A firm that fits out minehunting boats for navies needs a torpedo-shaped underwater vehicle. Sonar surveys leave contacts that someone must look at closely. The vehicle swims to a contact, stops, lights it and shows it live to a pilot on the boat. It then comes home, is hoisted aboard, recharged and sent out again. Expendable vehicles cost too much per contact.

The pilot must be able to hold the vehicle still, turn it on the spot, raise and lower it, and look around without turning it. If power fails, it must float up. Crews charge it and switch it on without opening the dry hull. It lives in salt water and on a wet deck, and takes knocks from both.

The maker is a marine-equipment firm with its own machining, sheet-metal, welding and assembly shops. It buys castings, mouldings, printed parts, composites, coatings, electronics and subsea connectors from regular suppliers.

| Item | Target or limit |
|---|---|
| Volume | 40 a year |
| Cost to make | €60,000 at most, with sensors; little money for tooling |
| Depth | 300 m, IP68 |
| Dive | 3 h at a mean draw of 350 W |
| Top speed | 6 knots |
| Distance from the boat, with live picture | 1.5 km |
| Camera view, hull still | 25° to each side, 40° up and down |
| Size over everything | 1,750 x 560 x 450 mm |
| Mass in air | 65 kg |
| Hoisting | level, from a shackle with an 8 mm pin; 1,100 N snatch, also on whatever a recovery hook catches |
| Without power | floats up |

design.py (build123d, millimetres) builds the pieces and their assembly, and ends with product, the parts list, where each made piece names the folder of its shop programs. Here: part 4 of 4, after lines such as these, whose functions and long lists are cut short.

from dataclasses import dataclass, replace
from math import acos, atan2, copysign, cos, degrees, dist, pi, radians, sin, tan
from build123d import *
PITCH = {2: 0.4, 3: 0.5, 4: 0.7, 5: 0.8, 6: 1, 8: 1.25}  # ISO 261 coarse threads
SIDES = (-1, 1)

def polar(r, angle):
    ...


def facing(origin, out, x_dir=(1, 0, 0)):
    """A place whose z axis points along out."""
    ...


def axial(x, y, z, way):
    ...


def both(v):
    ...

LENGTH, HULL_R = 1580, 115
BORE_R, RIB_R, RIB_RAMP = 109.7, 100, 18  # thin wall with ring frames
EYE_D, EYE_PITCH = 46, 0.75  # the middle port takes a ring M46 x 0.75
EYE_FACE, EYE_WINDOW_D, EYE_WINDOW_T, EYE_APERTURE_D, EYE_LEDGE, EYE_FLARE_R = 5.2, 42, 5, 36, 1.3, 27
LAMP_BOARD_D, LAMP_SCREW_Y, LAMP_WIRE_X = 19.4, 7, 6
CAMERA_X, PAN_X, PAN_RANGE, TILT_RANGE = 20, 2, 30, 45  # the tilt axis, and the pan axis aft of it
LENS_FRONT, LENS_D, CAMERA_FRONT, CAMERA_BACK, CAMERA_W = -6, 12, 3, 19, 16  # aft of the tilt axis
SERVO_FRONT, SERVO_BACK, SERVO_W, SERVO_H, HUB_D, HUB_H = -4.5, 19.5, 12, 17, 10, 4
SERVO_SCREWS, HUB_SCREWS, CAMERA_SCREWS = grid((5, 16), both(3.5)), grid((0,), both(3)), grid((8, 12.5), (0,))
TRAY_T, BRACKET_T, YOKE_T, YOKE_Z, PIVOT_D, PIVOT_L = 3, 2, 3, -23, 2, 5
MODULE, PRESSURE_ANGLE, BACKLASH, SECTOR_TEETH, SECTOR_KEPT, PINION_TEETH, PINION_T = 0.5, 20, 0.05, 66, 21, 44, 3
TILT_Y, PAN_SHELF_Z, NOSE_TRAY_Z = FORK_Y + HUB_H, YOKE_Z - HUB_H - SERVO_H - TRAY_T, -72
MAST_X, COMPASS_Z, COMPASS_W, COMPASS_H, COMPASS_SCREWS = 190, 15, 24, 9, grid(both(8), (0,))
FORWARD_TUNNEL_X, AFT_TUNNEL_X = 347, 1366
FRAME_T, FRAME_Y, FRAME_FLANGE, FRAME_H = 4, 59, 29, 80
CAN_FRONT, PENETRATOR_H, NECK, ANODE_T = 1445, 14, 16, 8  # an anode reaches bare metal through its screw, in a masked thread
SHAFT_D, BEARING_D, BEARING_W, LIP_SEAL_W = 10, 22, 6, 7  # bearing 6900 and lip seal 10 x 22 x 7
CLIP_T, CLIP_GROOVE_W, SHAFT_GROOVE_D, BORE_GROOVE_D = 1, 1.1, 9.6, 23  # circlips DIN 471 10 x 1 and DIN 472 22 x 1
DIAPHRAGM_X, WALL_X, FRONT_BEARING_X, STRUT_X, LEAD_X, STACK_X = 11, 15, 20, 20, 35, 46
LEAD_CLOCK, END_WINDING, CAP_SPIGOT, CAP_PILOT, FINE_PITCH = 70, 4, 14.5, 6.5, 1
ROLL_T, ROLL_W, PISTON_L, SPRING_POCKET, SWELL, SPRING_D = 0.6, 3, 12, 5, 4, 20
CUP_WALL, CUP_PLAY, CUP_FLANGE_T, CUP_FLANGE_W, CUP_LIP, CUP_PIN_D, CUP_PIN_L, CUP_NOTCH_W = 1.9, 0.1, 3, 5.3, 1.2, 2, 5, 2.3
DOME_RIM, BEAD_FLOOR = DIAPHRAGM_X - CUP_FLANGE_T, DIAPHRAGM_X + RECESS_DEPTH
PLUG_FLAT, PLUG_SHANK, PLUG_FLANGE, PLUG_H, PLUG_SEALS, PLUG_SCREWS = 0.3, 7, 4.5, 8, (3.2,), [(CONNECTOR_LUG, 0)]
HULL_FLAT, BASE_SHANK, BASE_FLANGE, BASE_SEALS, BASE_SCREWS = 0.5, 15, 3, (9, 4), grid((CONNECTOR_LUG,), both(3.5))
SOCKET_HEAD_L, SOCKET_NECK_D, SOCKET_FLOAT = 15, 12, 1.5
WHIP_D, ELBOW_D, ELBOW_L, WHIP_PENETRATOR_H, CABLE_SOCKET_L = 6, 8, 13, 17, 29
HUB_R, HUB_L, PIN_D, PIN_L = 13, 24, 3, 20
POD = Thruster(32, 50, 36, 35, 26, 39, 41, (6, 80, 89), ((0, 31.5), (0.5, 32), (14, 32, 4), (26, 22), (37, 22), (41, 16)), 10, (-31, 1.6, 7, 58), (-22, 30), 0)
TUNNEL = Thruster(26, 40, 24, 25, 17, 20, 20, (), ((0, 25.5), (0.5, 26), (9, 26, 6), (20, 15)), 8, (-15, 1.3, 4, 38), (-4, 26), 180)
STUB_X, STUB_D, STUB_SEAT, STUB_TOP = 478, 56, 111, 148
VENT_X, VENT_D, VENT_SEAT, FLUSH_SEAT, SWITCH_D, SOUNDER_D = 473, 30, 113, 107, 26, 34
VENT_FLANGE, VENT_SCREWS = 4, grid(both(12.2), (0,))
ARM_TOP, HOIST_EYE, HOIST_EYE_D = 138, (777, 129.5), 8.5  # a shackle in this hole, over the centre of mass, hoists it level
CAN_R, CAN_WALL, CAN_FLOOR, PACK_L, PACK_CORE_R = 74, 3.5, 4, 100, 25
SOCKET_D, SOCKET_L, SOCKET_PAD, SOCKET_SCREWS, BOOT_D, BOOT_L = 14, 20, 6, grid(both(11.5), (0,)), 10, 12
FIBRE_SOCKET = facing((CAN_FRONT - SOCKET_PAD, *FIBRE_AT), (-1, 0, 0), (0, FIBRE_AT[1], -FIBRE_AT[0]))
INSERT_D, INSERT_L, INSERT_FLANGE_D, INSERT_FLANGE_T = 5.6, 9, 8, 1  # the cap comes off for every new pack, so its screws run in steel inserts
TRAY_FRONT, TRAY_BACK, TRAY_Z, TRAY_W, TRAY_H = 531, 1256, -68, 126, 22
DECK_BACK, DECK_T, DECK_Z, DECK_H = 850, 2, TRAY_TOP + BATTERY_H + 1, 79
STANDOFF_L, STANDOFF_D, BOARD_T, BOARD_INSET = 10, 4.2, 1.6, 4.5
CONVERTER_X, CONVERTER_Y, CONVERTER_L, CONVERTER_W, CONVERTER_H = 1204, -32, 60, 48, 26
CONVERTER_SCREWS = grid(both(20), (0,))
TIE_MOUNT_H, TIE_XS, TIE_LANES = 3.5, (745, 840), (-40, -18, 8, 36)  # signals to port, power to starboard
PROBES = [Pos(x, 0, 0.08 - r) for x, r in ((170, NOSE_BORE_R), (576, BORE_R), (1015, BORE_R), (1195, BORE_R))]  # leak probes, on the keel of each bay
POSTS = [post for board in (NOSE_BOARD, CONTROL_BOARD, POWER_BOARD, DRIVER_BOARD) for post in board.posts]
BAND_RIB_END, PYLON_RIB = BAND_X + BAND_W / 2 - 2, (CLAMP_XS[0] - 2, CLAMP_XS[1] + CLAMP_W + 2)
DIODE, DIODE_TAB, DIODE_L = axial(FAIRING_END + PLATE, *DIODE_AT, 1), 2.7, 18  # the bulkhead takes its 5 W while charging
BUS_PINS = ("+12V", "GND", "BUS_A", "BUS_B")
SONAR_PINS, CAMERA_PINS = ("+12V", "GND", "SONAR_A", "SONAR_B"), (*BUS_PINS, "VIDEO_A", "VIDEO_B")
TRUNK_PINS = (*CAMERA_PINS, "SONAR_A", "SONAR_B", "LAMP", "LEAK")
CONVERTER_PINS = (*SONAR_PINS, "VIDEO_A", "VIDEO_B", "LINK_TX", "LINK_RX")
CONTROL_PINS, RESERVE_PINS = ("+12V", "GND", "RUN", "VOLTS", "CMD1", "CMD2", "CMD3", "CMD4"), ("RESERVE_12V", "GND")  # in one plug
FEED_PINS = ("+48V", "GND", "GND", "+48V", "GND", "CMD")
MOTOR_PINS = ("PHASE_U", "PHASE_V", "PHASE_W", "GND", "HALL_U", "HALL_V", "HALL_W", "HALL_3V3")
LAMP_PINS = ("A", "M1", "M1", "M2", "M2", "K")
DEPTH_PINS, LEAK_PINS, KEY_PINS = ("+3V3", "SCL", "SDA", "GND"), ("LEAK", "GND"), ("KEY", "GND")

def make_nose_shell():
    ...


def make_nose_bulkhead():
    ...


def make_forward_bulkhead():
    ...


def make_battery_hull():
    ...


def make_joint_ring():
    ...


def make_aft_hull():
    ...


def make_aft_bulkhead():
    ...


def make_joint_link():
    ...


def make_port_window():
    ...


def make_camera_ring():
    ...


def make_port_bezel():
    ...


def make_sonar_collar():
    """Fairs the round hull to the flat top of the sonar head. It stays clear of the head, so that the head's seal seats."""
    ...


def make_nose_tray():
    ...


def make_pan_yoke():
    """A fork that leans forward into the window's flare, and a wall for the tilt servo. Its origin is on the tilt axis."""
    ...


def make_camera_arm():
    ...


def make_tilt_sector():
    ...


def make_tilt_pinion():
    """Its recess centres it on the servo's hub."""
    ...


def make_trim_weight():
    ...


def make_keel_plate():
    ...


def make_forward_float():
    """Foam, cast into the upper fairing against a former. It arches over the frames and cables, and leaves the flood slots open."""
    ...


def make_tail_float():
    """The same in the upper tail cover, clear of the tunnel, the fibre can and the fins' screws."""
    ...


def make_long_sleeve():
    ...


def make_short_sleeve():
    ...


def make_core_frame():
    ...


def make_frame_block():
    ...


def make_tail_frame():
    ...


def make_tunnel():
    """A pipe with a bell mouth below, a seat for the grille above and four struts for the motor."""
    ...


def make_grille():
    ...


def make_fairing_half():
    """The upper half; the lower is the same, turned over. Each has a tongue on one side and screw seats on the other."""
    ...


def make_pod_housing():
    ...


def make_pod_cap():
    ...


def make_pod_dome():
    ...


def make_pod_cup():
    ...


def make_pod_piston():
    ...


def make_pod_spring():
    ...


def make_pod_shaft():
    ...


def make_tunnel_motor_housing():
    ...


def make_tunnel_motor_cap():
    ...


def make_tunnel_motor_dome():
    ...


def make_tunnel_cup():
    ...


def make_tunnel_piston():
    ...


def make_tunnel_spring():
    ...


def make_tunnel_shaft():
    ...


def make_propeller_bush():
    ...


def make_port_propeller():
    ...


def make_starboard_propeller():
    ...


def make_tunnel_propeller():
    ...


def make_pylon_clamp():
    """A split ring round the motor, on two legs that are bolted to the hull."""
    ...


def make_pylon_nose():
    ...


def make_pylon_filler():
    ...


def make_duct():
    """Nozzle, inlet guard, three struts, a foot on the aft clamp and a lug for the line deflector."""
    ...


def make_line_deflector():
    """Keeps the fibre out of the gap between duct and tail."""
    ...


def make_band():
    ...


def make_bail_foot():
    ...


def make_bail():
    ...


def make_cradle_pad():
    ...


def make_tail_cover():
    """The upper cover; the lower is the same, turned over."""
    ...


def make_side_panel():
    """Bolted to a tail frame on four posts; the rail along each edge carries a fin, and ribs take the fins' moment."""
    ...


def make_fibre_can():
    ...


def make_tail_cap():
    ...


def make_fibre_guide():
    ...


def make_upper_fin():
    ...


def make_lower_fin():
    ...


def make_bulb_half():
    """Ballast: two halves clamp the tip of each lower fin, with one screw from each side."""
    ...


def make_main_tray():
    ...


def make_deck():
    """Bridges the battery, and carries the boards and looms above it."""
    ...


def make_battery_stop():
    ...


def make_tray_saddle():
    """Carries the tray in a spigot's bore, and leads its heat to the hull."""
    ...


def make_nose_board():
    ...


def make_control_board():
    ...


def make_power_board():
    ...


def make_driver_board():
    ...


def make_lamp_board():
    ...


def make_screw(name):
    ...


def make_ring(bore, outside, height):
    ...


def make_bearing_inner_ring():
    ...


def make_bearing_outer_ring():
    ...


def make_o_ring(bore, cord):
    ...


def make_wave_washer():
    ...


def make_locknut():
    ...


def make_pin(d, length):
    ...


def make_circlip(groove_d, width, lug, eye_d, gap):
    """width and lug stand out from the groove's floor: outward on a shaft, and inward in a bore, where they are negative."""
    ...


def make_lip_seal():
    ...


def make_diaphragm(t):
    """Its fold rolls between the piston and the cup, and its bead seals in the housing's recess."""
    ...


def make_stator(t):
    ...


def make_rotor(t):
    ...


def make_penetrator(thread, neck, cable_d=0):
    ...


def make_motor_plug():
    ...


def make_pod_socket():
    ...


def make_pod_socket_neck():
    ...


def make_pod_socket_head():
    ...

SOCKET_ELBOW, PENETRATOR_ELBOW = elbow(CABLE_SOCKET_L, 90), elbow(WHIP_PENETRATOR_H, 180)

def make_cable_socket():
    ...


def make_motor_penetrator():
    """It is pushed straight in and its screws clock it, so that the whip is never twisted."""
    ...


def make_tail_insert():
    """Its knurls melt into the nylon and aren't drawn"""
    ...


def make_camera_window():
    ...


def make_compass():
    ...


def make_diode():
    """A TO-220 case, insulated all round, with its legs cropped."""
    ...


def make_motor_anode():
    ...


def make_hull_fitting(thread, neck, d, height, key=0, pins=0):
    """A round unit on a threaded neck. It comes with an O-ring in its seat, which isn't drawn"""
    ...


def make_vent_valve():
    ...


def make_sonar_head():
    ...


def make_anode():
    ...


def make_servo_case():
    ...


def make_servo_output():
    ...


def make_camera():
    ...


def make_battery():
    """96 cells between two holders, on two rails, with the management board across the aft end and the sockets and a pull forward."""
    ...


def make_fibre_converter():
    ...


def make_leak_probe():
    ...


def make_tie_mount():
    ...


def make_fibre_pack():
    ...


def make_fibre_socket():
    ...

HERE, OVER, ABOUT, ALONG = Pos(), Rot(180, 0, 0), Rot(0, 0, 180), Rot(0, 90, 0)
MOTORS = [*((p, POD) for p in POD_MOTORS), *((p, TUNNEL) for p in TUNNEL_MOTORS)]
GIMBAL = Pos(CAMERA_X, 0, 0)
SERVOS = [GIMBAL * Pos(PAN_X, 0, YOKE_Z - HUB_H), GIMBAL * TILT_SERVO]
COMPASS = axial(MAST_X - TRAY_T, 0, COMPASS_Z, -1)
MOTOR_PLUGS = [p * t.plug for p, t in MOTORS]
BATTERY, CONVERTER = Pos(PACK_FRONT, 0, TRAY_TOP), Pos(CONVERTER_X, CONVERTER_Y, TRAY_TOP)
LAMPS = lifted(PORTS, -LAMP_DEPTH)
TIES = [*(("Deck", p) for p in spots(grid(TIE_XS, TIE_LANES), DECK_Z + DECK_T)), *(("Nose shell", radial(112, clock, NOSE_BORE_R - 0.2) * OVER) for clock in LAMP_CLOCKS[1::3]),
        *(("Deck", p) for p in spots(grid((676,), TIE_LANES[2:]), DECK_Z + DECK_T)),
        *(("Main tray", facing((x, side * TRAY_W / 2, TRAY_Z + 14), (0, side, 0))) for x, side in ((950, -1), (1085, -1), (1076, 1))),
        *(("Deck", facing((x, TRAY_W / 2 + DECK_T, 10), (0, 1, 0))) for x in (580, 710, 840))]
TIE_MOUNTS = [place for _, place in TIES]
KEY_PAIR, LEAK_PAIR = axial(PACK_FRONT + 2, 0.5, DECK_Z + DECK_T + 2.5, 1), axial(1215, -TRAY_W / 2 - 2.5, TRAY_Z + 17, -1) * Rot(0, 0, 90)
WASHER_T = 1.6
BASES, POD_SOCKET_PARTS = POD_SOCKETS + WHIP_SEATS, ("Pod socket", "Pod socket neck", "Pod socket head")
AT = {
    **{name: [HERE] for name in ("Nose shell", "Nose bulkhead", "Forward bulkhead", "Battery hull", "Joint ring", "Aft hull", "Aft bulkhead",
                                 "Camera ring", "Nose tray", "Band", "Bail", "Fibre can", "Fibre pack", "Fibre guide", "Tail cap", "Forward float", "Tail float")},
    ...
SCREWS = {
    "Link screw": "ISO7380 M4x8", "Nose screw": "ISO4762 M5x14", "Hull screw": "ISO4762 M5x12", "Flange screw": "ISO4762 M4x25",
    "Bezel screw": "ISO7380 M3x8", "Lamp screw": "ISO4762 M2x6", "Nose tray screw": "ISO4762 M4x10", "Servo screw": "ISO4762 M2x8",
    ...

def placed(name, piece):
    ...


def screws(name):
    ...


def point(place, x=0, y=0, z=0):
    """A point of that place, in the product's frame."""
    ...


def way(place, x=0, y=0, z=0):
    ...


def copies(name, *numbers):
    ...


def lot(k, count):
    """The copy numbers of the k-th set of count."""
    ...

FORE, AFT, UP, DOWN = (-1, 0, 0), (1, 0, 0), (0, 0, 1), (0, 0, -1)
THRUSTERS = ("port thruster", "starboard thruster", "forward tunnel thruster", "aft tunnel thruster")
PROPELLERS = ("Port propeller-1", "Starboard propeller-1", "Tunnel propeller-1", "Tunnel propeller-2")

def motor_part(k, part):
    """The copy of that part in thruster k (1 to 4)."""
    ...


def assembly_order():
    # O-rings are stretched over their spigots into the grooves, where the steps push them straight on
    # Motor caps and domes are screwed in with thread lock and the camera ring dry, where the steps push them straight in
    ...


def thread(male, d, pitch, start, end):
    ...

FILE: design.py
def tappings(d, points, top, bottom):
    return [thread(False, d, PITCH[d], (x, y, top), (x, y, bottom)) for x, y in points]


def made(name, material, finish, **more):
    return {name: {"folder": name.lower().replace(" ", "_").replace("-", "_"), "material": material, "finish": finish, **more}}


def bought(what, material, finish, grams, *threads):
    return {"bought": what, "material": material, "finish": finish, "grams": grams, **({"threads": list(threads)} if threads else {})}


def neck(d, pitch, length):
    return thread(True, d, pitch, (0, 0, 0), (0, 0, -length))

def piece_list():
    alloy, sheet, steel, yellow, black = "aluminium 6061-T6", "aluminium 5052-H32", "stainless steel 316", "#fdb813 paint", "#1d1e22 anodised"
    families = [(alloy, yellow, ("Forward bulkhead", "Battery hull", "Aft hull")),
                (alloy, "#8e9094 anodised", ("Nose bulkhead", "Aft bulkhead", "Tray saddle", "Battery stop", "Frame block")), (alloy, black, ("Joint ring", "Pylon clamp")),
                (sheet, "#8e9094 anodised", ("Core frame", "Tail frame", "Nose tray", "Main tray", "Deck")),
                (steel, "stainless steel", ("Joint link", "Port bezel", "Trim weight", "Pod shaft", "Tunnel shaft", "Pod spring", "Tunnel spring", "Band", "Bail foot", "Bail", "Bulb half",
                                            "Keel plate", "Long sleeve", "Short sleeve", "Propeller bush")),
                (sheet, black, ("Line deflector",)), ("acrylic", "clear", ("Port window",)), ("brass C260", "brass", ("Tilt sector", "Camera arm")), ("brass C360", "brass", ("Tilt pinion",)),
                ("acetal (POM)", "black plastic", ("Cradle pad", "Fibre guide", "Pod piston", "Tunnel piston", "Pod cup", "Tunnel cup")), ("PC", yellow, ("Upper fin", "Lower fin")),
                ("PA12", yellow, ("Fairing half", "Tail cover", "Tail cap")),
                ("PA12", "black plastic", ("Sonar collar", "Pan yoke", "Tunnel", "Grille", "Port propeller", "Starboard propeller", "Tunnel propeller", "Pylon nose", "Pylon filler", "Duct", "Fibre can")),
                ("FR4", "green", ("Nose board", "Control board", "Power board", "Driver board")), ("FR4", "white", ("Lamp board",))]
    pieces = {}
    for material, finish, names in families:
        for name in names:
            pieces |= made(name, material, finish)
    eye_thread = lambda male, start, end: [thread(male, EYE_D, EYE_PITCH, (start, 0, 0), (end, 0, 0))]
    pieces |= made("Nose shell", alloy, yellow, threads=eye_thread(False, 0, EYE_FACE - 1.8)) | made("Camera ring", "acetal (POM)", "grey plastic", threads=eye_thread(True, 0.5, EYE_FACE))
    pieces |= made("Starboard side panel", "PA12", yellow, folder="side_panel") | made("Port side panel", "PA12", "black paint", folder="side_panel")
    for kind, case, t, finish, torque, grams in (("Pod", "Pod", POD, "#554f63 anodised", 1.05, (270, 110, 3.4)), ("Tunnel", "Tunnel motor", TUNNEL, black, 0.3, (140, 47, 2.3))):
        fine = lambda male, d, start, end: thread(male, d, FINE_PITCH, (start, 0, 0), (end, 0, 0))
        pieces |= made(f"{case} housing", alloy, finish, threads=[fine(False, t.dome_thread, 0, DOME_RIM), fine(False, t.thread, t.length - CAP_PILOT - 0.5, t.length - 15)])
        pieces |= made(f"{case} cap", alloy, black, threads=[fine(True, t.thread, t.length - CAP_PILOT - 2, t.length - CAP_SPIGOT)])
        pieces |= made(f"{case} dome", alloy, black, threads=[fine(True, t.dome_thread, 2, DOME_RIM)])
        motor = f"frameless brushless motor {t.stator} x {t.stack}, bore {t.rotor_bore}, {torque} N m, 48 V, Hall sensors"
        pieces |= {f"{kind} stator": bought(motor, "laminated silicon steel", "copper", grams[0]),
                   f"{kind} rotor": bought(motor, "steel ring with neodymium magnets", "nickel", grams[1]),
                   f"{kind} diaphragm": bought(f"rolling diaphragm with a bead, cylinder {2 * t.bore:g}, piston {2 * (t.bore - ROLL_W):g}, NBR on fabric", "rubber NBR", "black rubber", grams[2]),
                   f"{kind} O-ring": {"bought": f"ORING {t.pilot - 2.5}x1.5"}}
    pieces |= {name: {"bought": size, "material": steel, "finish": "stainless steel"} for name, size in SCREWS.items()}
    for name in ("Nose screw", "Tongue screw"):
        pieces[name]["finish"] = "black stainless steel"
    servo = "miniature servo gearmotor 288:1, 12 V, 0.5 N m stall, absolute magnetic encoder, two ball bearings, RS-485"
    pod_socket = f"subsea blind-mate flange socket with tails, 8 solid contacts, 10 A, keyed, head floats {SOCKET_FLOAT} mm and 3 degrees, water-blocked, 750 m open face"
    foam = "rigid closed-cell polyurethane for buoyancy, two-part casting resin, 400 kg/m3, 360 m"
    return pieces | {
        "Hull O-ring": {"bought": "ORING 200x3.5"}, "Port O-ring": {"bought": "ORING 23.5x1.5"}, "Camera window O-ring": {"bought": "ORING 41.5x1.5"},
        "Connector O-ring": {"bought": "ORING 11.5x1.5"}, "Bearing inner ring": {"bought": "BEARING 6900"}, "Bearing outer ring": {"bought": "BEARING 6900"},
        "Plug O-ring": {"bought": "ORING 10.5x1.5"}, "Standoff": {"bought": "STANDOFF M3x10"},
        "Tail insert": bought("flanged heat-set insert M4 x 9, knurled", steel, "stainless steel", 1.1, *tappings(4, [(0, 0)], 0, -INSERT_L)),
        "Forward float": bought(foam, "polyurethane resin", "beige plastic", 263), "Tail float": bought(foam, "polyurethane resin", "beige plastic", 234),
        "Oil plug": bought("sealing screw M4 x 5, with an O-ring under its button head", steel, "black stainless steel", 1, neck(4, PITCH[4], 5)),
        **{name: {"bought": size, "material": steel, "finish": "stainless steel"} for name, size in
           (("Drive pin", "ISO2338 3x20"), ("Pivot pin", "ISO2338 2x5"), ("Cup pin", "ISO2338 2x5"),
            ("Shaft washer", "ISO7089 M8"), ("Shaft locknut", "ISO7040 M8"), ("Pad washer", "ISO7089 M6"))},
        "Wave washer": bought("wave spring washer for bearing 608, 21.6 x 17.8 x 0.3, 30 N", "spring steel", "bright steel", 0.277) | {"flexible": True},
        "Shaft circlip": bought("shaft circlip DIN 471 10 x 1, groove 9.6 x 1.1", "spring steel", "blackened steel", 0.427) | {"flexible": True},
        "Bore circlip": bought("bore circlip DIN 472 22 x 1, groove 23 x 1.1", "spring steel", "blackened steel", 1.012) | {"flexible": True},
        "Shaft seal": bought("rotary shaft seal 10 x 22 x 7, pressure type for 2 bar, FKM", "rubber FKM", "black rubber", 4.6),
        "Camera window": bought("sapphire window 42 x 5, bevelled", "sapphire glass", "clear", 27),
        "Compass": bought("tilt-compensated magnetic compass, 12 V 0.3 W, RS-485", "ABS", "black plastic", 9, *tappings(3, COMPASS_SCREWS, 0, 7)),
        "Charge diode": bought("rectifier diode 200 V 20 A, TO-220 insulated", "epoxy", "black plastic", 2),
        "Servo case": bought(servo, "aluminium", "black anodised", 12, *tappings(2, SERVO_SCREWS, -SERVO_H, 7 - SERVO_H)),
        "Servo output": bought(servo, "aluminium", "aluminium", 1.2, *tappings(2, HUB_SCREWS, HUB_H, 0.3)),
        "Camera": bought("miniature HD low-light camera, M12 lens, 12 V 2 W", "aluminium", "black plastic", 10,
                         *(thread(False, 2, PITCH[2], (x, s * CAMERA_W / 2, 0), (x, s * (CAMERA_W / 2 - 4), 0)) for s in SIDES for x, _ in CAMERA_SCREWS)),
        "Sonar head": bought("scanning sonar head, 750 m, 12 V 8 W, RS-485, with O-ring", "polyurethane", "#0b5a6b plastic", 620, neck(16, 1.5, 13)),
        "Transponder": bought("acoustic transponder with recovery flasher and its own reserve, 750 m, 12 V 2 W, with O-ring", "polyurethane", "black rubber", 190, neck(16, 1.5, NECK)),
        "Echo sounder": bought("echo sounder 500 kHz, 750 m, 12 V 1 W, with O-ring", "polyurethane", "black rubber", 35, neck(12, 1.5, NECK)),
        "Key switch": bought("magnetic key switch, 750 m, 60 V 2 A, with O-ring", steel, "stainless steel", 36, neck(12, 1.5, NECK)),
        "Charge socket": bought("two-pole bulkhead socket with flush screw cap, 750 m, 60 V 10 A, with O-ring", steel, "stainless steel", 36, neck(12, 1.5, NECK)),
        "Vent valve": bought("vent and pressure relief valve M12, 750 m, with O-ring", "aluminium", "#3a3b3f anodised", 18, neck(12, 1.5, NECK),
                             *tappings(2, VENT_SCREWS, VENT_FLANGE, 0)),
        "Depth sensor": bought("depth sensor 40 bar, 3.3 V, I2C, with O-ring", steel, "stainless steel", 24, neck(10, 1, NECK)),
        "Penetrator": bought("cable penetrator M10 x 1 for 6 mm cable, 1000 m, with O-ring", steel, "stainless steel", 19, neck(10, 1, NECK)),
        "Motor plug": bought("subsea flange plug, 8 solid pins, 10 A, keyed, oil-tight, 750 m open face", "PEEK", "beige plastic", 11),
        "Pod socket": bought(pod_socket, "aluminium", "black anodised", 12), "Pod socket neck": bought(pod_socket, "rubber CR", "black rubber", 3),
        "Pod socket head": bought(pod_socket, "PEEK", "beige plastic", 6),
        "Cable socket": bought("subsea right-angle cable socket, 8 contacts, 10 A, keyed, push-pull latch, moulded on its cable, 750 m", "polyurethane", "black plastic", 12),
        "Motor penetrator": bought("moulded right-angle flange penetrator with cable and tails, 8 solid pins, water-blocked, 750 m", "aluminium", "black anodised", 18),
        "Fibre penetrator": bought("potted fibre penetrator M16 x 1.5, 1000 m, with O-ring and two tails", steel, "stainless steel", 52, neck(16, 1.5, NECK)),
        "Fibre socket": bought("pressure-proof blind-mate optical socket, 750 m, two-hole flange", steel, "stainless steel", 17),
        "Anode": bought("zinc disc anode 32 x 8", "zinc", "zinc", 40),
        "Motor anode": bought("zinc button anode 14 x 6 on an M4 stud", "zinc", "zinc", 6.5, neck(4, PITCH[4], 6)),
        "Battery": bought("lithium-ion battery pack 12S8P, 43.2 V 27 Ah, with BMS protection, thermistor and a charge input fused at 10 A", "lithium-ion cells", "#2f6fb3 plastic", 5700),
        "Fibre converter": bought("fibre-optic video and data multiplexer, 12 V 4 W", "aluminium", "black paint", 110, *tappings(3, CONVERTER_SCREWS, 0, 7)),
        "Tie mount": bought("self-adhesive cable tie mount 12.5 x 12.5", "PA6", "white plastic", 0.3),
        "Leak probe": bought("leak probe, self-adhesive", "ABS", "red plastic", 1),
        # The tether weighs what the sea water does that takes its place, and its cassette stays: paying out leaves the trim as it is.
        "Fibre pack": bought("wound pack of 0.8 mm neutrally buoyant optical tether, 0.52 g/m, 2 km, inside payout, blind-mate plug", "HMPE and glass fibre", "orange plastic", 1500)}


def join_list():
    carrier = {NOSE_TRAY_Z: "Nose tray-1", TRAY_Z: "Main tray-1", DECK_Z: "Deck-1"}
    joins = [[f"Standoff-{n}", carrier[post[2]], "press"] for n, post in enumerate(POSTS, 1)]
    joins += [["Bail foot-1", "Band-1", "weld"], ["Bail-1", "Bail foot-1", "weld"]]  # TIG fillets
    joins += [[f"Tie mount-{n}", f"{under}-1", "glue"] for n, (under, _) in enumerate(TIES, 1)]
    joins += [[probe, f"{under}-1", "glue"] for probe, under in zip(copies("Leak probe"), ("Nose shell", "Battery hull", "Aft hull", "Aft hull"))]
    joins += [["Pivot pin-1", "Camera arm-1", "press"], ["Pivot pin-2", "Tilt sector-1", "press"]]
    joins += [["Sonar collar-1", "Nose shell-1", "glue"]]  # bedded in elastic sealant, whose film isn't drawn
    joins += [[insert, host, "press"] for insert, host in zip(copies("Tail insert"), ("Starboard side panel-1", "Tail cover-1", "Port side panel-1", "Tail cover-2"))]  # pressed in hot
    joins += [[keel, "Nose shell-1", "glue"] for keel in copies("Keel plate")]  # bedded in filled epoxy
    joins += [["Forward float-1", "Fairing half-1", "glue"], ["Tail float-1", "Tail cover-1", "glue"]]  # the resin bonds as it cures
    for k, panel, holder in ((1, "Starboard side panel-1", "Fibre can-1"), (2, "Port side panel-1", "Tail cap-1")):
        joins += [[sleeve, panel, "glue"] for sleeve in copies("Long sleeve", *lot(k + 2, 4))]
        joins += [[sleeve, holder, "glue"] for sleeve in copies("Short sleeve", *lot(k, 4))]
        joins += [[clamp, f"Pod housing-{k}", "clamp"] for clamp in copies("Pylon clamp", *lot(k, 2))]
    for k in range(1, 5):
        housing, cap, shaft = (motor_part(k, part) for part in ("housing", "cap", "shaft"))
        joins += [[motor_part(k, "stator"), housing, "glue"], [motor_part(k, "rotor"), shaft, "glue"], [f"Shaft seal-{k}", cap, "press"],
                  [f"Cup pin-{k}", housing, "press"], [f"Propeller bush-{k}", PROPELLERS[k - 1], "glue"],
                  [f"Drive pin-{k}", shaft, "press"],  # a transition fit, H7/m6, and captive in the propeller's slot
                  *([ring, shaft, "press"] for ring in copies("Bearing inner ring", k, k + 4))]
    return joins


# Wiring
# Rails: battery 43.2 V (36 to 50.4), 26 A at most, through a 30 A fuse on the power board.
#   +48V thrusters: from the MOSFET contactor, fused 15 A for each pod (9.5 A) and 5 A for each tunnel (3.1 A).
#   +12V, 3.3 A: from the converter, behind a MOSFET that the key switches. +3V3: a regulator on the control board and on each driver.
#   Its branches to the outside are fused: trunk 3 A (2.1), transponder and echo sounder 0.375 A each (0.17, 0.08), and beyond the trunk the sonar 1 A (0.67).
#   RESERVE_12V, 0.5 A: from a second converter. Controller and fibre converter take either rail through diodes, and outlive a short of +12V.
#   Charge: 51.3 V, 8 A from the capped socket, by "Charge", to the fused input of the battery's management board. A diode keeps the socket's pins dead.
# Each motor's phases and Hall sensors end on its own plug, by "Stator 1" to "Stator 4".
# Port and starboard pod: Driver board 1 and 2, by "Feed 1", "Feed 2", and "Motor 1", "Motor 2" to the pod sockets.
# Forward and aft tunnel: Driver board 3 and 4, by "Feed 3", "Feed 4", "Motor 3", "Motor 4" to the penetrators, and "Whip 3", "Whip 4" beyond them.
# Pan and tilt servos with their encoders, camera, compass, sonar, lamps, nose leak probe: Nose board, by a lead each, then "Trunk".
#   The fine leads of camera, compass and servos lie behind a resettable fuse of 1.1 A.
# Transponder, echo sounder, depth sensor, the three hull leak probes, fibre converter: Control board.
# Stop: the pilot's stop or the watchdog drops RUN and opens the contactor, and the vehicle floats up; the key cuts everything.
#   Each release precharges the drivers anew, with 1.1 A, however short the stop was.
# A leak or a lost link leaves RUN high: the tunnels drive it to the surface, where a leak then opens the contactor.

COLOURS = {"+48V": "red", "+12V": "red", "RESERVE_12V": "orange", "+3V3": "orange", "GND": "black", "PHASE_U": "yellow", "PHASE_V": "green", "PHASE_W": "blue"}
LAST_TIE = f"Tie mount-{len(TIES)}"
SIGNAL_COLOURS = ("white", "grey", "violet", "brown", "yellow", "green", "blue", "pink")


def hull_point(*at):
    return point(HERE, *at)


def on_board(board, ref, **more):
    return {"board": board, "ref": ref, **more}


def on_unit(copy, place, by="lead", **more):
    return {"on": copy, "by": by, "at": point(place), "out": way(place, 0, 0, 1), "row": way(place, 1), **more}


def inner_end(name, depth=NECK):
    return on_unit(f"{name}-1", AT[name][0] * Pos(0, 0, -depth) * OVER)


def tie(n, bundle):
    return {"tie": f"Tie mount-{n}", "at": point(TIE_MOUNTS[n - 1], 0, 0, TIE_MOUNT_H + bundle / 2 + 0.2), "along": way(TIE_MOUNTS[n - 1], 1)}


def frame_tie(frame, x, d):
    return {"tie": frame, "at": hull_point(x, -FRAME_Y - FRAME_T / 2, FRAME_H / 2 + d / 2 + 0.5), "along": list(AFT)}


def gland(n):
    place = AT["Penetrator"][n - 1]
    return {"by": f"Penetrator-{n}", "at": point(place, 0, 0, 4), "along": way(place, 0, 0, 1)}


def cores(nets, amps):
    """Net, pin, colour and current of each core, and whether it carries the load."""
    for pin, net in enumerate(nets, 1):
        loaded = net.startswith("PHASE") if nets is MOTOR_PINS else net[0] == "+" or net == "GND"
        yield net, pin, COLOURS.get(net, SIGNAL_COLOURS[pin % 8]), amps if loaded else 0.02, loaded


def lead(name, after, start, end, run, nets, amps, size="AWG26 PTFE", heavy=None, holds=None, cover="twisted"):
    """Loose wires, pin to pin, from start along run to end."""
    wires = [[net, f"a.{pin}", f"b.{pin}", f"{heavy if loaded and heavy else size} {colour}", load] for net, pin, colour, load, loaded in cores(nets, amps)]
    return {"name": name, "after": after, "ends": {"a": start, "b": end}, "holds": holds or {}, "runs": [{"via": led(run), "cover": cover}], "wires": wires}


def cable(name, after, start, end, run, kind, d, holds=None, nets=(), amps=0):
    """A jacketed cable; the cores that carry the load are 0.5 mm2."""
    listed = [[net, str(pin), str(pin), colour + " 0.5 mm2" * loaded, load] for net, pin, colour, load, loaded in cores(nets, amps)]
    return {"name": name, "after": after, "ends": {"a": start, "b": end}, "holds": holds or {}, "runs": [led(run)],
            "cables": [{"kind": kind, "d": d, "from": "a", "to": "b", **({"cores": listed} if listed else {})}]}


def led(run, start="a", end="b"):
    return [start, *(hull_point(*step) if isinstance(step, tuple) else step for step in run), end]


def renamed(harness, names):
    """For nets that have another name at the other end."""
    for wire in harness.get("wires") or harness["cables"][0]["cores"]:
        wire[0] = names.get(wire[0], wire[0])
    return harness


def lamp_harness(k, side, lengths):
    """Three lamps, which the nose board puts in series."""
    lamps = lot(k, 3)
    ends = {f"lamp{n}": on_board(f"Lamp board-{n}", "J1", out=way(LAMPS[n - 1], 0, 0, -1)) for n in lamps}
    runs = [[f"lamp{n}", length, point(LAMPS[n - 1], LAMP_WIRE_X + 3, 0, -12), "tie"] for n, length in zip(lamps, lengths)]
    return {"name": f"Lamps {k}", "after": f"Tie mount-{8 + k}", "holds": {"tie": tie(8 + k, 3.3)},
            "ends": ends | {"plug": on_board("Nose board-1", f"J{6 + k}", after="Sonar head-1", keyed="alike, either socket will do")},
            "runs": [*runs, {"via": led([lengths[3], (140, 82 * side, -10 - 22 * side), (134, 48 * side, -18)], "tie", "plug"), "cover": "twisted"}],
            "wires": [[f"{'AK'[n % 2]}>LAMP{k}_{net}", f"lamp{lamps[n // 2]}.{n % 2 + 1}", f"plug.{n + 1}", "AWG26 silicone " + ("red", "black")[n % 2], 0.5]
                      for n, net in enumerate(LAMP_PINS)]}


def nose_harnesses():
    board = lambda ref, **more: on_board("Nose board-1", ref, **more)
    servo = lambda k: on_unit(f"Servo case-{k}", SERVOS[k - 1] * facing((SERVO_BACK - 5, SERVO_W / 2, -SERVO_H / 2), (0, 1, 0)))
    fine = lambda name, *rest: renamed(lead(name, "Servo screw-8", *rest, 0.3, "AWG30 silicone"), {"+12V": "+12V>CAMERA_12V"})
    on_bus = "one bus, either socket will do"
    return [fine("Pan", servo(1), board("J3", keyed=on_bus), [105, (46, 19, -35), (72, 20, -33), (96, 17, -32)], BUS_PINS),
            fine("Tilt", servo(2), board("J4", keyed=on_bus), [105, (78, 20, -6), (100, 6, -14)], BUS_PINS),
            fine("Camera", on_unit("Camera-1", GIMBAL * axial(CAMERA_BACK, 0, 0, 1), "JST GH 6"), board("J2"), [140, (78, -6, 6), (112, -18, 0), (108, -18, -30)], CAMERA_PINS),
            fine("Compass", on_unit("Compass-1", COMPASS * Pos(0, 0, COMPASS_H)), board("J9", keyed=on_bus), [95, (160, 12, 4), (152, 26, -25)], BUS_PINS),
            lead("Nose leak", "Leak probe-1", on_unit("Leak probe-1", PROBES[0] * axial(9, 0, 2, 1)), board("J6", after="Sonar head-1"),
                 [150, (196, 18, -88), (194, 28, -50), (182, 22, -30)], LEAK_PINS, 0.02),
            renamed(lead("Sonar", "Sonar head-1", inner_end("Sonar head", 13), board("J5", after="Sonar head-1"),
                         [150, (214, -18, -66), (194, -26, -34), (176, -12, -26)], SONAR_PINS, 0.7), {"+12V": "+12V>SONAR_12V"}),
            lamp_harness(1, -1, (140, 65, 115, 140)), lamp_harness(2, 1, (150, 65, 115, 120)),
            renamed(cable("Trunk", "Frame screw-4", board("J1", after="Sonar head-1", fitted_in_place=True), on_board("Control board-1", "J2", after="@forward section", fitted_in_place=True),
                          [400, (150, -22, 20), (150, 10, 66), (180, 60, 55), (208, 66, 0), (216, 20, -28), (212, -35, 10), (235, -60, 49), "nose", 61, "frame", 97,
                           "hull", 340, (486, -50, 58), (490, 10, 66), (500, 48, 36), (506, 10, 4), (514, -40, 20), (545, -38, 68), (582, -18, 84)],
                          "10x0.14 twisted-pair PUR subsea cable", 6, {"nose": gland(1), "frame": frame_tie("Core frame-2", FORWARD_TUNNEL_X, 6), "hull": gland(2)}, TRUNK_PINS, 2.1),
                    {"+12V": "+12V>TRUNK_12V"})]


def feed(k, run, holds=None):
    amps, size = (4.75, "AWG18 PTFE") if k < 3 else (1.6, "AWG20 PTFE")
    harness = lead(f"Feed {k}", LAST_TIE, on_board("Power board-1", f"J{k + 1}", keyed="numbered sleeves and cut lengths"), on_board(f"Driver board-{k}", "J1"),
                   run, FEED_PINS, amps, heavy=size, holds=holds, cover="braid")
    return renamed(harness, {"+48V": f"FEED{k}>+48V", "CMD": f"CMD{k}>CMD"})


def control_loom(holds):
    loom = lead("Control", LAST_TIE, on_board("Control board-1", "J1"), on_board("Power board-1", "J7"),
                [95, (695, -18, 68), "fore", 96, "aft", 158, (900, -22, 26), (945, -40, -5)], CONTROL_PINS, 2.9, heavy="AWG20 PTFE", holds=holds, cover="braid")
    loom["wires"] += [[net, f"a.{pin}", f"b.{pin}", f"AWG24 PTFE {COLOURS[net]}", 0.8] for pin, net in enumerate(RESERVE_PINS, len(CONTROL_PINS) + 1)]
    return loom


def aft_loom(holds):
    """To the fibre converter, with a branch for the aft hull's leak probes."""
    converter = on_unit("Fibre converter-1", CONVERTER * Pos(-20, -12, CONVERTER_H) * Rot(0, 0, 90), "JST PH 8")
    loom = lead("Converter", LAST_TIE, on_board("Control board-1", "J3"), converter,
                [90, (694, -34, 60), "fore", 96, "aft", 150, (895, -60, -4), "side", 136, "end", 125, (1150, -60, -22), (1174, -48, -12)], CONVERTER_PINS, 0.35, holds=holds)
    loom["ends"] |= {"leak": on_board("Control board-1", "J9"), "pair": on_unit("Main tray-1", LEAK_PAIR, "JST SM 2")}
    loom["runs"] += [led([80, (704, -46, 54)], "leak", "fore"), led([125], "end", "pair")]
    loom["wires"] += [[net, f"leak.{pin}", f"pair.{pin}", f"AWG26 PTFE {colour}", load] for net, pin, colour, load, _ in cores(LEAK_PINS, 0.02)]
    return renamed(loom, {"+12V": "PILOT_12V>+12V"})


def aft_leak_harnesses():
    """The two probes are wired through in parallel, and plugged to the loom at the hull's mouth."""
    probe = lambda n, end: on_unit(f"Leak probe-{n}", PROBES[n - 1] * axial(9 * end, 0, 2, end))
    tape = lambda x: {"by": "tape", "on": "Aft hull-1", "at": hull_point(x, 0, 1.2 - RIB_R), "along": list(AFT)}
    pair = on_unit("Main tray-1", LEAK_PAIR * OVER, "JST SM 2", mates="Converter.pair", after="Joint link-6")
    return [lead("Mid leak", "Leak probe-4", probe(3, 1), probe(4, -1), [45, "fore", 51, "aft", 80], LEAK_PINS, 0.02, holds={"fore": tape(PYLON_RIB[0] + 8), "aft": tape(PYLON_RIB[1] - 8)}),
            lead("Aft leak", "Leak probe-4", probe(4, 1), pair, [140, (1218, -35, -92), (1226, -70, -66), (1240, -74, -48)], LEAK_PINS, 0.02)]


def tray_harnesses():
    after, control = LAST_TIE, lambda ref: on_board("Control board-1", ref)
    lane = lambda k, bundle: {"fore": tie(k, bundle), "aft": tie(k + 4, bundle)}
    pack = on_unit("Battery-1", BATTERY * axial(-4, 44, 52, -1), "XT60", after="Battery screw-2")
    return [{"name": "Battery", "after": after, "ends": {"a": pack, "b": on_board("Power board-1", "J1")}, "holds": {f"wall{n}": tie(n, 9.2) for n in (16, 17, 18)},
             "runs": [led([120, (514, 56, -4), (530, 73, 10), "wall16", 131, "wall17", 131, "wall18", 110, (885, 50, 8)])],
             "wires": [["GND", "a.1", "b.1", "AWG12 silicone black", 26], ["BAT", "a.2", "b.2", "AWG12 silicone red", 26]]},
            feed(1, [95, (1026, -26, -8)]), feed(2, [105, (1026, 12, -12)]),
            feed(3, [195, (975, 36, 10), (900, 36, 32), "aft", 96, "fore", 70, "deck", 135, (640, 36, 50), (600, 36, 72)], lane(4, 4.4) | {"deck": tie(12, 4.4)}),
            feed(4, [140, (1003, 28, -8), (1030, 62, -25), "side", 120, (1125, 66, -32), (1148, 45, -15)], {"side": tie(15, 4.4)}),
            control_loom(lane(2, 4.4)),
            aft_loom(lane(1, 3.4) | {"side": tie(13, 3.4), "end": tie(14, 3.4)}),
            lead("Hull leak", "@battery hull", on_unit("Leak probe-2", PROBES[1] * facing((0, -4, 2.5), (0, -1, 0))), control("J7"),
                 [245, (576, -35, -92), (576, -78, -60), (576, -85, 0), (578, -62, 60)], LEAK_PINS, 0.02),
            lead("Key loom", after, on_unit("Deck-1", KEY_PAIR, "JST SM 2"), on_board("Power board-1", "J6"),
                 [117, (600, 0.5, 26), (658, 0.5, 26), "deck", 70, "fore", 96, "aft", 120, (882, 4, 22)],
                 KEY_PINS, 0.02, "AWG22 PTFE", holds=lane(3, 2.3) | {"deck": tie(11, 2.3)})]


def bulkhead_harnesses():
    # These are long enough to be plugged by hand with the section 150 off the hull. Their slack then lies in the bulkhead's cup.
    control = lambda ref, **more: on_board("Control board-1", ref, after="@forward section", **more)
    on_bus = "one bus, either socket will do"
    pack = on_unit("Battery-1", BATTERY * axial(-4, 44, 24, -1), "XT30", after="@forward section")
    diode = on_unit("Charge diode-1", DIODE * axial(DIODE_L, 0, DIODE_TAB + 0.25, 1), "solder", pitch=5.08)
    return [renamed(lead("Transponder", "Transponder-1", inner_end("Transponder"), control("J4", keyed=on_bus),
                         [275, (474, -4, 40), (480, -14, -12), (508, -14, -14), (524, -12, 25), (545, -8, 60), (568, -10, 66)], BUS_PINS, 0.2), {"+12V": "+12V>TRANSPONDER_12V"}),
            renamed(lead("Echo sounder", "Echo sounder-1", inner_end("Echo sounder"), control("J5", keyed=on_bus),
                         [310, (480, -25, -60), (480, -70, -30), (495, -72, 10), (525, -62, 20), (552, -46, 54)], BUS_PINS, 0.1), {"+12V": "+12V>SOUNDER_12V"}),
            renamed(lead("Depth", "Depth sensor-1", inner_end("Depth sensor"), control("J6"),
                         [275, (476, 58, 40), (492, 72, 28), (514, 58, 55), (518, 15, 76), (530, -12, 72), (555, -20, 58)], DEPTH_PINS, 0.02), {"+3V3": "+3V3>DEPTH_3V3"}),
            lead("Key", "Key switch-1", inner_end("Key switch"), on_unit("Deck-1", KEY_PAIR * OVER, "JST SM 2", mates="Key loom.a", after="@forward section"),
                 [240, (470, 45, 8), (472, 18, 30), (484, 34, 46), (504, 72, 22), (514, 52, 18), (518, 14, 26)], KEY_PINS, 0.02, "AWG22 PTFE"),
            {"name": "Charge", "after": "Diode screw-1", "ends": {"a": inner_end("Charge socket"), "diode": diode, "b": pack},
             "holds": {"fork": {"at": hull_point(490, 58, -36), "along": list(AFT)}},
             "runs": [["a", 37, "fork"], ["diode", 36, "fork"], led([200, (506, 44, -58), (498, 12, -66), (486, 6, -40), (500, 26, -32)], "fork")],
             "wires": [["GND", "a.1", "b.1", "AWG18 silicone black", 8], ["CHARGER", "a.2", "diode.2", "AWG18 silicone red", 8], ["CHARGE", "diode.1", "b.2", "AWG18 silicone red", 8]]}]


def stator_leads(k):
    """Dressed round the housing's wall, clear of the shaft, and soldered to the plug's pins."""
    place, t = MOTORS[k - 1]
    on_wall = lambda clock: place * facing((LEAD_X, *polar(t.lead_r, clock)), (0, *polar(1, clock + 90)))
    pins = MOTOR_PLUGS[k - 1] * Pos(0, 0, -PLUG_SHANK) * OVER
    plug = on_unit(f"Motor plug-{k}", pins, "solder", pins={str(n): point(pins, *polar(3, 45 * n)) for n in range(1, 9)})
    amps, heavy, length = (7.8, "AWG18 PTFE", 104) if t is POD else (2.6, "AWG22 PTFE", 79)
    run = [length, *(point(on_wall(clock)) for clock in range(100, 301, 40))]
    harness = lead(f"Stator {k}", motor_part(k, "stator"), on_unit(motor_part(k, "stator"), on_wall(LEAD_CLOCK)), plug, run, MOTOR_PINS, amps, "AWG28 PTFE", heavy)
    return harness | {"runs": [{"via": led(run), "dressed": True}]}


def motor_harnesses():
    driver = lambda k, after: on_board(f"Driver board-{k}", "J2", after=after, fitted_in_place=True, keyed="numbered sleeves")
    tails = lambda copy, k: on_unit(copy, BASES[k - 1] * Pos(0, 0, -BASE_SHANK) * OVER)
    # A pod socket's tails reach out of the hull's aft mouth, where their housing goes on.
    pod = lambda k, run: lead(f"Motor {k}", f"Connector screw-{2 * k + 4}", tails(f"Pod socket-{k}", k), driver(k, f"Connector screw-{2 * k + 4}"),
                              run, MOTOR_PINS, 7.8, heavy="AWG16 PTFE", cover="braid")
    tunnel = lambda k, after, run: lead(f"Motor {k}", f"Connector screw-{2 * k + 4}", tails(f"Motor penetrator-{k - 2}", k), driver(k, after),
                                        run, MOTOR_PINS, 2.6, heavy="AWG20 PTFE", cover="braid")
    # A whip lies in three quarters of a turn between tunnel and bulkhead. Its socket comes off across that loop, which gives like a coil of a spring.
    whip = lambda k, run: cable(f"Whip {k}", f"Cable socket-{k - 2}", on_unit(f"Cable socket-{k - 2}", AT["Cable socket"][k - 3] * SOCKET_ELBOW, "mould"),
                                on_unit(f"Motor penetrator-{k - 2}", BASES[k - 1] * PENETRATOR_ELBOW), run, "8x0.14 PUR subsea cable", WHIP_D, None, MOTOR_PINS, 2.6)
    return [*map(stator_leads, range(1, 5)),
            whip(3, [215, (411, 51, -5), (424, 4, 42)]), whip(4, [215, (1304, -51, -5), (1298, -4, 42)]),
            pod(1, [300, (1090, -76, 14), (1150, -70, 30), (1178, -58, 56), (1140, -44, 70), (1108, -40, 35)]),
            pod(2, [300, (1090, 76, 14), (1145, 76, 22), (1168, 66, 48), (1130, 46, 66), (1108, 14, 35)]),
            tunnel(3, "@forward section", [360, (488, -42, -34), (500, -22, -58), (512, -44, -38), (518, -26, -2), (530, 6, 15), (542, 12, 62), (570, 14, 84), (605, 10, 86)]),
            tunnel(4, "Fibre pack-1", [215, (1238, 44, -4), (1236, 34, 34), (1240, 0, 48), (1226, -14, 32), (1210, 2, 12)])]


def fibre_harnesses():
    # Penetrator, both tails, LC plug and socket are bought as one potted assembly
    optic = on_unit("Fibre converter-1", CONVERTER * Pos(5, -8, CONVERTER_H), "LC", after="Fibre pack-1")
    wet_end = on_unit("Fibre penetrator-1", AT["Fibre penetrator"][0] * Pos(0, 0, PENETRATOR_H))
    payout = facing((CAN_FRONT + 25, 0, PACK_CORE_R - 0.5), (1, 0, -0.2), (0, 1, 0))
    return [cable("Dry fibre", "Fibre penetrator-1", inner_end("Fibre penetrator"), optic, [330, (1225, -25, 60), (1200, 35, 62), (1150, 35, 70), (1150, -15, 70), (1190, -38, 50)], "fibre", 2),
            cable("Wet fibre", "Can screw-4", wet_end, on_unit("Fibre socket-1", FIBRE_SOCKET * Pos(0, 0, SOCKET_L - SOCKET_PAD - CAN_FLOOR), "mould"),
                  [76, "frame", 68], "fibre", 2, {"frame": frame_tie("Tail frame-2", AFT_TUNNEL_X, 2)}),
            cable("Tether", "Fibre pack-1", on_unit("Fibre pack-1", payout), {"by": "open", "at": hull_point(LENGTH + 10, 0, 0), "out": list(FORE), "fitted_in_place": True},
                  [124], "fibre", 0.8)]


def harness_list():
    return [*tray_harnesses(), *aft_leak_harnesses(), *motor_harnesses(), *bulkhead_harnesses(), *nose_harnesses(), *fibre_harnesses()]


if __name__ == "__main__":
    side_panel = make_side_panel()
    assembly = Compound(children=[
        *placed("Nose shell", make_nose_shell()),  # Nose shell
        *placed("Nose bulkhead", make_nose_bulkhead()),  # Nose bulkhead
        *placed("Forward bulkhead", make_forward_bulkhead()),  # Forward bulkhead
        *placed("Battery hull", make_battery_hull()),  # Battery hull
        *placed("Joint ring", make_joint_ring()),  # Joint ring
        *placed("Aft hull", make_aft_hull()),  # Aft hull
        *placed("Aft bulkhead", make_aft_bulkhead()),  # Aft bulkhead
        *placed("Camera ring", make_camera_ring()),  # Camera ring
        *placed("Nose tray", make_nose_tray()),  # Nose tray
        *placed("Band", make_band()),  # Band
        *placed("Bail", make_bail()),  # Bail
        *placed("Fibre can", make_fibre_can()),  # Fibre can
        *placed("Fibre pack", make_fibre_pack()),  # Fibre pack
        *placed("Fibre guide", make_fibre_guide()),  # Fibre guide
        *placed("Tail cap", make_tail_cap()),  # Tail cap
        *placed("Hull O-ring", make_o_ring(200, 3.5)),  # Hull O-ring
        *placed("Joint link", make_joint_link()),  # Joint link
        *placed("Camera window", make_camera_window()),  # Camera window
        *placed("Port window", make_port_window()),  # Port window
        *placed("Camera window O-ring", make_o_ring(41.5, 1.5)),  # Camera window O-ring
        *placed("Port O-ring", make_o_ring(23.5, 1.5)),  # Port O-ring
        *placed("Port bezel", make_port_bezel()),  # Port bezel
        *placed("Lamp board", make_lamp_board()),  # Lamp board
        *placed("Sonar collar", make_sonar_collar()),  # Sonar collar
        *placed("Sonar head", make_sonar_head()),  # Sonar head
        *placed("Servo case", make_servo_case()),  # Servo case
        *placed("Servo output", make_servo_output()),  # Servo output

        *placed("Pan yoke", make_pan_yoke()),  # Pan yoke
        *placed("Camera arm", make_camera_arm()),  # Camera arm
        *placed("Tilt sector", make_tilt_sector()),  # Tilt sector
        *placed("Tilt pinion", make_tilt_pinion()),  # Tilt pinion
        *placed("Pivot pin", make_pin(PIVOT_D, PIVOT_L)),  # Pivot pin
        *placed("Compass", make_compass()),  # Compass
        *placed("Camera", make_camera()),  # Camera
        *placed("Trim weight", make_trim_weight()),  # Trim weight
        *placed("Keel plate", make_keel_plate()),  # Keel plate
        *placed("Forward float", make_forward_float()),  # Forward float
        *placed("Tail float", make_tail_float()),  # Tail float
        *placed("Long sleeve", make_long_sleeve()),  # Long sleeve
        *placed("Short sleeve", make_short_sleeve()),  # Short sleeve
        *placed("Core frame", make_core_frame()),  # Core frame
        *placed("Frame block", make_frame_block()),  # Frame block
        *placed("Tail frame", make_tail_frame()),  # Tail frame
        *placed("Tunnel", make_tunnel()),  # Tunnel
        *placed("Grille", make_grille()),  # Grille
        *placed("Fairing half", make_fairing_half()),  # Fairing half
        *placed("Transponder", make_hull_fitting(16, NECK, STUB_D, STUB_TOP - STUB_SEAT)),  # Transponder
        *placed("Vent valve", make_vent_valve()),  # Vent valve
        *placed("Key switch", make_hull_fitting(12, NECK, SWITCH_D, HULL_R - FLUSH_SEAT, key=8)),  # Key switch
        *placed("Charge socket", make_hull_fitting(12, NECK, SWITCH_D, HULL_R - FLUSH_SEAT, key=6)),  # Charge socket
        *placed("Charge diode", make_diode()),  # Charge diode
        *placed("Echo sounder", make_hull_fitting(12, NECK, SOUNDER_D, HULL_R - FLUSH_SEAT, pins=26)),  # Echo sounder
        *placed("Depth sensor", make_hull_fitting(10, NECK, 16, 10, key=5)),  # Depth sensor
        *placed("Penetrator", make_penetrator(10, NECK, 6)),  # Penetrator
        *placed("Motor penetrator", make_motor_penetrator()),  # Motor penetrator
        *placed("Fibre socket", make_fibre_socket()),  # Fibre socket
        *placed("Fibre penetrator", make_penetrator(16, NECK)),  # Fibre penetrator
        *placed("Anode", make_anode()),  # Anode
        *placed("Motor anode", make_motor_anode()),  # Motor anode
        *placed("Pod housing", make_pod_housing()),  # Pod housing
        *placed("Pod cap", make_pod_cap()),  # Pod cap
        *placed("Pod dome", make_pod_dome()),  # Pod dome
        *placed("Pod shaft", make_pod_shaft()),  # Pod shaft
        *placed("Pod stator", make_stator(POD)),  # Pod stator
        *placed("Pod rotor", make_rotor(POD)),  # Pod rotor
        *placed("Tunnel motor housing", make_tunnel_motor_housing()),  # Tunnel motor housing
        *placed("Tunnel motor cap", make_tunnel_motor_cap()),  # Tunnel motor cap
        *placed("Tunnel motor dome", make_tunnel_motor_dome()),  # Tunnel motor dome
        *placed("Tunnel shaft", make_tunnel_shaft()),  # Tunnel shaft
        *placed("Tunnel stator", make_stator(TUNNEL)),  # Tunnel stator
        *placed("Tunnel rotor", make_rotor(TUNNEL)),  # Tunnel rotor
        *placed("Pod diaphragm", make_diaphragm(POD)),  # Pod diaphragm
        *placed("Tunnel diaphragm", make_diaphragm(TUNNEL)),  # Tunnel diaphragm
        *placed("Pod cup", make_pod_cup()),  # Pod cup
        *placed("Tunnel cup", make_tunnel_cup()),  # Tunnel cup
        *placed("Cup pin", make_pin(CUP_PIN_D, CUP_PIN_L)),  # Cup pin
        *placed("Pod piston", make_pod_piston()),  # Pod piston
        *placed("Tunnel piston", make_tunnel_piston()),  # Tunnel piston
        *placed("Pod spring", make_pod_spring()),  # Pod spring
        *placed("Tunnel spring", make_tunnel_spring()),  # Tunnel spring
        *placed("Oil plug", make_screw("ISO7380 M4x5")),  # Oil plug
        *placed("Pod O-ring", make_o_ring(POD.pilot - 2.5, 1.5)),  # Pod O-ring
        *placed("Tunnel O-ring", make_o_ring(TUNNEL.pilot - 2.5, 1.5)),  # Tunnel O-ring
        *placed("Wave washer", make_wave_washer()),  # Wave washer
        *placed("Bearing inner ring", make_bearing_inner_ring()),  # Bearing inner ring
        *placed("Bearing outer ring", make_bearing_outer_ring()),  # Bearing outer ring
        *placed("Bore circlip", make_circlip(BORE_GROOVE_D, -2, -4.2, 2, 5.1)),  # Bore circlip
        *placed("Shaft circlip", make_circlip(SHAFT_GROOVE_D, 1.5, 3.3, 1.5, 2.4)),  # Shaft circlip
        *placed("Shaft seal", make_lip_seal()),  # Shaft seal
        *placed("Drive pin", make_pin(PIN_D, PIN_L)),  # Drive pin
        *placed("Propeller bush", make_propeller_bush()),  # Propeller bush
        *placed("Port propeller", make_port_propeller()),  # Port propeller
        *placed("Starboard propeller", make_starboard_propeller()),  # Starboard propeller
        *placed("Tunnel propeller", make_tunnel_propeller()),  # Tunnel propeller
        *placed("Shaft washer", make_ring(8.4, 16, WASHER_T)),  # Shaft washer
        *placed("Shaft locknut", make_locknut()),  # Shaft locknut
        *placed("Motor plug", make_motor_plug()),  # Motor plug
        *placed("Pod socket", make_pod_socket()),  # Pod socket
        *placed("Pod socket neck", make_pod_socket_neck()),  # Pod socket neck
        *placed("Pod socket head", make_pod_socket_head()),  # Pod socket head
        *placed("Plug O-ring", make_o_ring(10.5, 1.5)),  # Plug O-ring
        *placed("Cable socket", make_cable_socket()),  # Cable socket
        *placed("Connector O-ring", make_o_ring(11.5, 1.5)),  # Connector O-ring
        *placed("Pylon clamp", make_pylon_clamp()),  # Pylon clamp
        *placed("Pylon nose", make_pylon_nose()),  # Pylon nose
        *placed("Pylon filler", make_pylon_filler()),  # Pylon filler
        *placed("Duct", make_duct()),  # Duct
        *placed("Line deflector", make_line_deflector()),  # Line deflector
        *placed("Bail foot", make_bail_foot()),  # Bail foot
        *placed("Cradle pad", make_cradle_pad()),  # Cradle pad
        *placed("Pad washer", make_ring(6.4, 12, WASHER_T)),  # Pad washer
        *placed("Starboard side panel", side_panel),  # Starboard side panel
        *placed("Port side panel", side_panel),  # Port side panel
        *placed("Upper fin", make_upper_fin()),  # Upper fin
        *placed("Lower fin", make_lower_fin()),  # Lower fin
        *placed("Bulb half", make_bulb_half()),  # Bulb half
        *placed("Tail cover", make_tail_cover()),  # Tail cover
        *placed("Tail insert", make_tail_insert()),  # Tail insert
        *placed("Main tray", make_main_tray()),  # Main tray
        *placed("Tray saddle", make_tray_saddle()),  # Tray saddle
        *placed("Battery", make_battery()),  # Battery
        *placed("Battery stop", make_battery_stop()),  # Battery stop
        *placed("Deck", make_deck()),  # Deck
        *placed("Standoff", make_ring(3, STANDOFF_D, STANDOFF_L)),  # Standoff
        *placed("Nose board", make_nose_board()),  # Nose board
        *placed("Control board", make_control_board()),  # Control board
        *placed("Power board", make_power_board()),  # Power board
        *placed("Driver board", make_driver_board()),  # Driver board
        *placed("Fibre converter", make_fibre_converter()),  # Fibre converter
        *placed("Tie mount", make_tie_mount()),  # Tie mount
        *placed("Leak probe", make_leak_probe()),  # Leak probe
        *screws("Link screw"),  # Link screw
        *screws("Nose screw"),  # Nose screw
        *screws("Hull screw"),  # Hull screw
        *screws("Flange screw"),  # Flange screw
        *screws("Bezel screw"),  # Bezel screw
        *screws("Lamp screw"),  # Lamp screw
        *screws("Nose tray screw"),  # Nose tray screw
        *screws("Servo screw"),  # Servo screw
        *screws("Gimbal screw"),  # Gimbal screw
        *screws("Trim screw"),  # Trim screw
        *screws("Frame screw"),  # Frame screw
        *screws("Tunnel screw"),  # Tunnel screw
        *screws("Grille screw"),  # Grille screw
        *screws("Strut screw"),  # Strut screw
        *screws("Tongue screw"),  # Tongue screw
        *screws("Fairing screw"),  # Fairing screw
        *screws("Socket screw"),  # Socket screw
        *screws("Anode screw"),  # Anode screw
        *screws("Vent screw"),  # Vent screw
        *screws("Key screw"),  # Key screw
        *screws("Pinch screw"),  # Pinch screw
        *screws("Foot screw"),  # Foot screw
        *screws("Pylon screw"),  # Pylon screw
        *screws("Deflector screw"),  # Deflector screw
        *screws("Pad screw"),  # Pad screw
        *screws("Crown screw"),  # Crown screw
        *screws("Can screw"),  # Can screw
        *screws("Panel screw"),  # Panel screw
        *screws("Fin screw"),  # Fin screw
        *screws("Bulb screw"),  # Bulb screw
        *screws("Tail cap screw"),  # Tail cap screw
        *screws("Tray screw"),  # Tray screw
        *screws("Saddle screw"),  # Saddle screw
        *screws("Deck screw"),  # Deck screw
        *screws("Board screw"),  # Board screw
        *screws("Converter screw"),  # Converter screw
        *screws("Block screw"),  # Block screw
        *screws("Battery screw"),  # Battery screw
        *screws("Connector screw"),  # Connector screw
        *screws("Compass screw"),  # Compass screw
        *screws("Diode screw"),  # Diode screw
        *screws("Guide screw"),  # Guide screw
    ])

    product = {
        "name": "Seascan Mk2 underwater mine-identification vehicle (AUV / ROV)",
        "yearly": 40,
        "pieces": piece_list(),
        "bodies": {
            "hull": ["Aft hull-1"],
            "camera yoke": ["Servo output-1", "Pan yoke-1", "Servo case-2", *copies("Gimbal screw", 1, 2), *copies("Servo screw", *lot(2, 4))],
            "tilt pinion": ["Servo output-2", "Tilt pinion-1", *copies("Gimbal screw", 3, 4)],
            "camera": ["Camera-1", "Camera arm-1", "Tilt sector-1", *copies("Pivot pin"), *copies("Gimbal screw", *lot(2, 4))],
            **{f"{name} rotor": [motor_part(k, "shaft"), motor_part(k, "rotor"), PROPELLERS[k - 1], *copies("Bearing inner ring", k, k + 4),
                                 f"Shaft circlip-{k}", f"Drive pin-{k}", f"Propeller bush-{k}", f"Shaft washer-{k}", f"Shaft locknut-{k}"] for k, name in enumerate(THRUSTERS, 1)}},
        "joins": join_list(),
        "joints": [
            {"name": "camera pan", "type": "hinge", "on": "hull", "moves": "camera yoke", "at": point(SERVOS[0]), "axis": [0, 0, 1], "range": both(PAN_RANGE)},
            {"name": "camera tilt", "type": "hinge", "on": "camera yoke", "moves": "camera", "at": point(GIMBAL), "axis": [0, 1, 0], "range": both(TILT_RANGE)},
            {"name": "tilt servo", "type": "hinge", "on": "camera yoke", "moves": "tilt pinion", "at": point(SERVOS[1]), "axis": [0, 1, 0]},
            *({"name": name, "type": "hinge", "on": "hull", "moves": f"{name} rotor", "at": point(place, t.rear_bearing + BEARING_W / 2), "axis": way(place, 1)}
              for name, (place, t) in zip(THRUSTERS, MOTORS))],
        "couples": [{"follows": "tilt servo", "drive": "camera tilt", "ratio": -SECTOR_TEETH / PINION_TEETH, "between": ["Tilt pinion-1", "Tilt sector-1"]}],
        "drives": [
            {"joint": "camera pan", "by": ["Servo case-1", "Servo output-1"], "rated": 0.2, "peak": 0.5, "speed": 60},
            {"joint": "camera tilt", "by": ["Servo case-2", "Servo output-2"], "rated": 0.27, "peak": 0.67, "speed": 40},  # through 1.5 : 1 at 90%
            *({"joint": name, "by": [motor_part(k, "stator"), motor_part(k, "rotor")], "rated": rated, "peak": peak, "speed": 6 * rpm}  # peak: the driver's current limit
              for k, (name, rated, peak, rpm) in enumerate(zip(THRUSTERS, (1.0, 1.0, 0.3, 0.3), (1.15, 1.15, 0.45, 0.45), (3300, 3300, 3500, 3500)), 1))],
        "tools": [{"on": "Camera-1", "at": point(GIMBAL, LENS_FRONT + 0.5), "payload_kg": 0}],  # it carries nothing but its own sensors
        "balances": True,  # it swims; on deck it lies in a cradle
        "harnesses": harness_list(),
        "order": assembly_order(),
        "show": [
            {"move": {"port thruster": 1080, "starboard thruster": -1080}, "seconds": 1.5, "steady": True},
            {"move": {"port thruster": 1800, "starboard thruster": -720, "forward tunnel thruster": 720, "aft tunnel thruster": -720}, "seconds": 1, "steady": True},
            {"light": True, "seconds": 0.5},
            {"move": {"camera tilt": -TILT_RANGE, "forward tunnel thruster": 1440, "aft tunnel thruster": 0}, "seconds": 1},
            {"move": {"camera tilt": 0, "camera pan": PAN_RANGE, "forward tunnel thruster": 2160, "aft tunnel thruster": 720}, "seconds": 1},
            {"move": {"camera pan": -20, "port thruster": 1080, "starboard thruster": 0}, "seconds": 1}],
        "spec": {"grams": 50000, "size": [LENGTH, 500, None], "depth_m": 300, "volts": 43.2, "watts": 350, "run_hours": 3, "ip": 68,
                 "loads": [{"on": "Bail-1", "newtons": 1100, "way": [0, 0, 1]},  # a snatch of twice its weight
                           {"on": "Bail foot-1", "newtons": 1100, "way": [0, 0, 1], "at": hull_point(HOIST_EYE[0], 0, HOIST_EYE[1] + HOIST_EYE_D / 2)}]},
    }
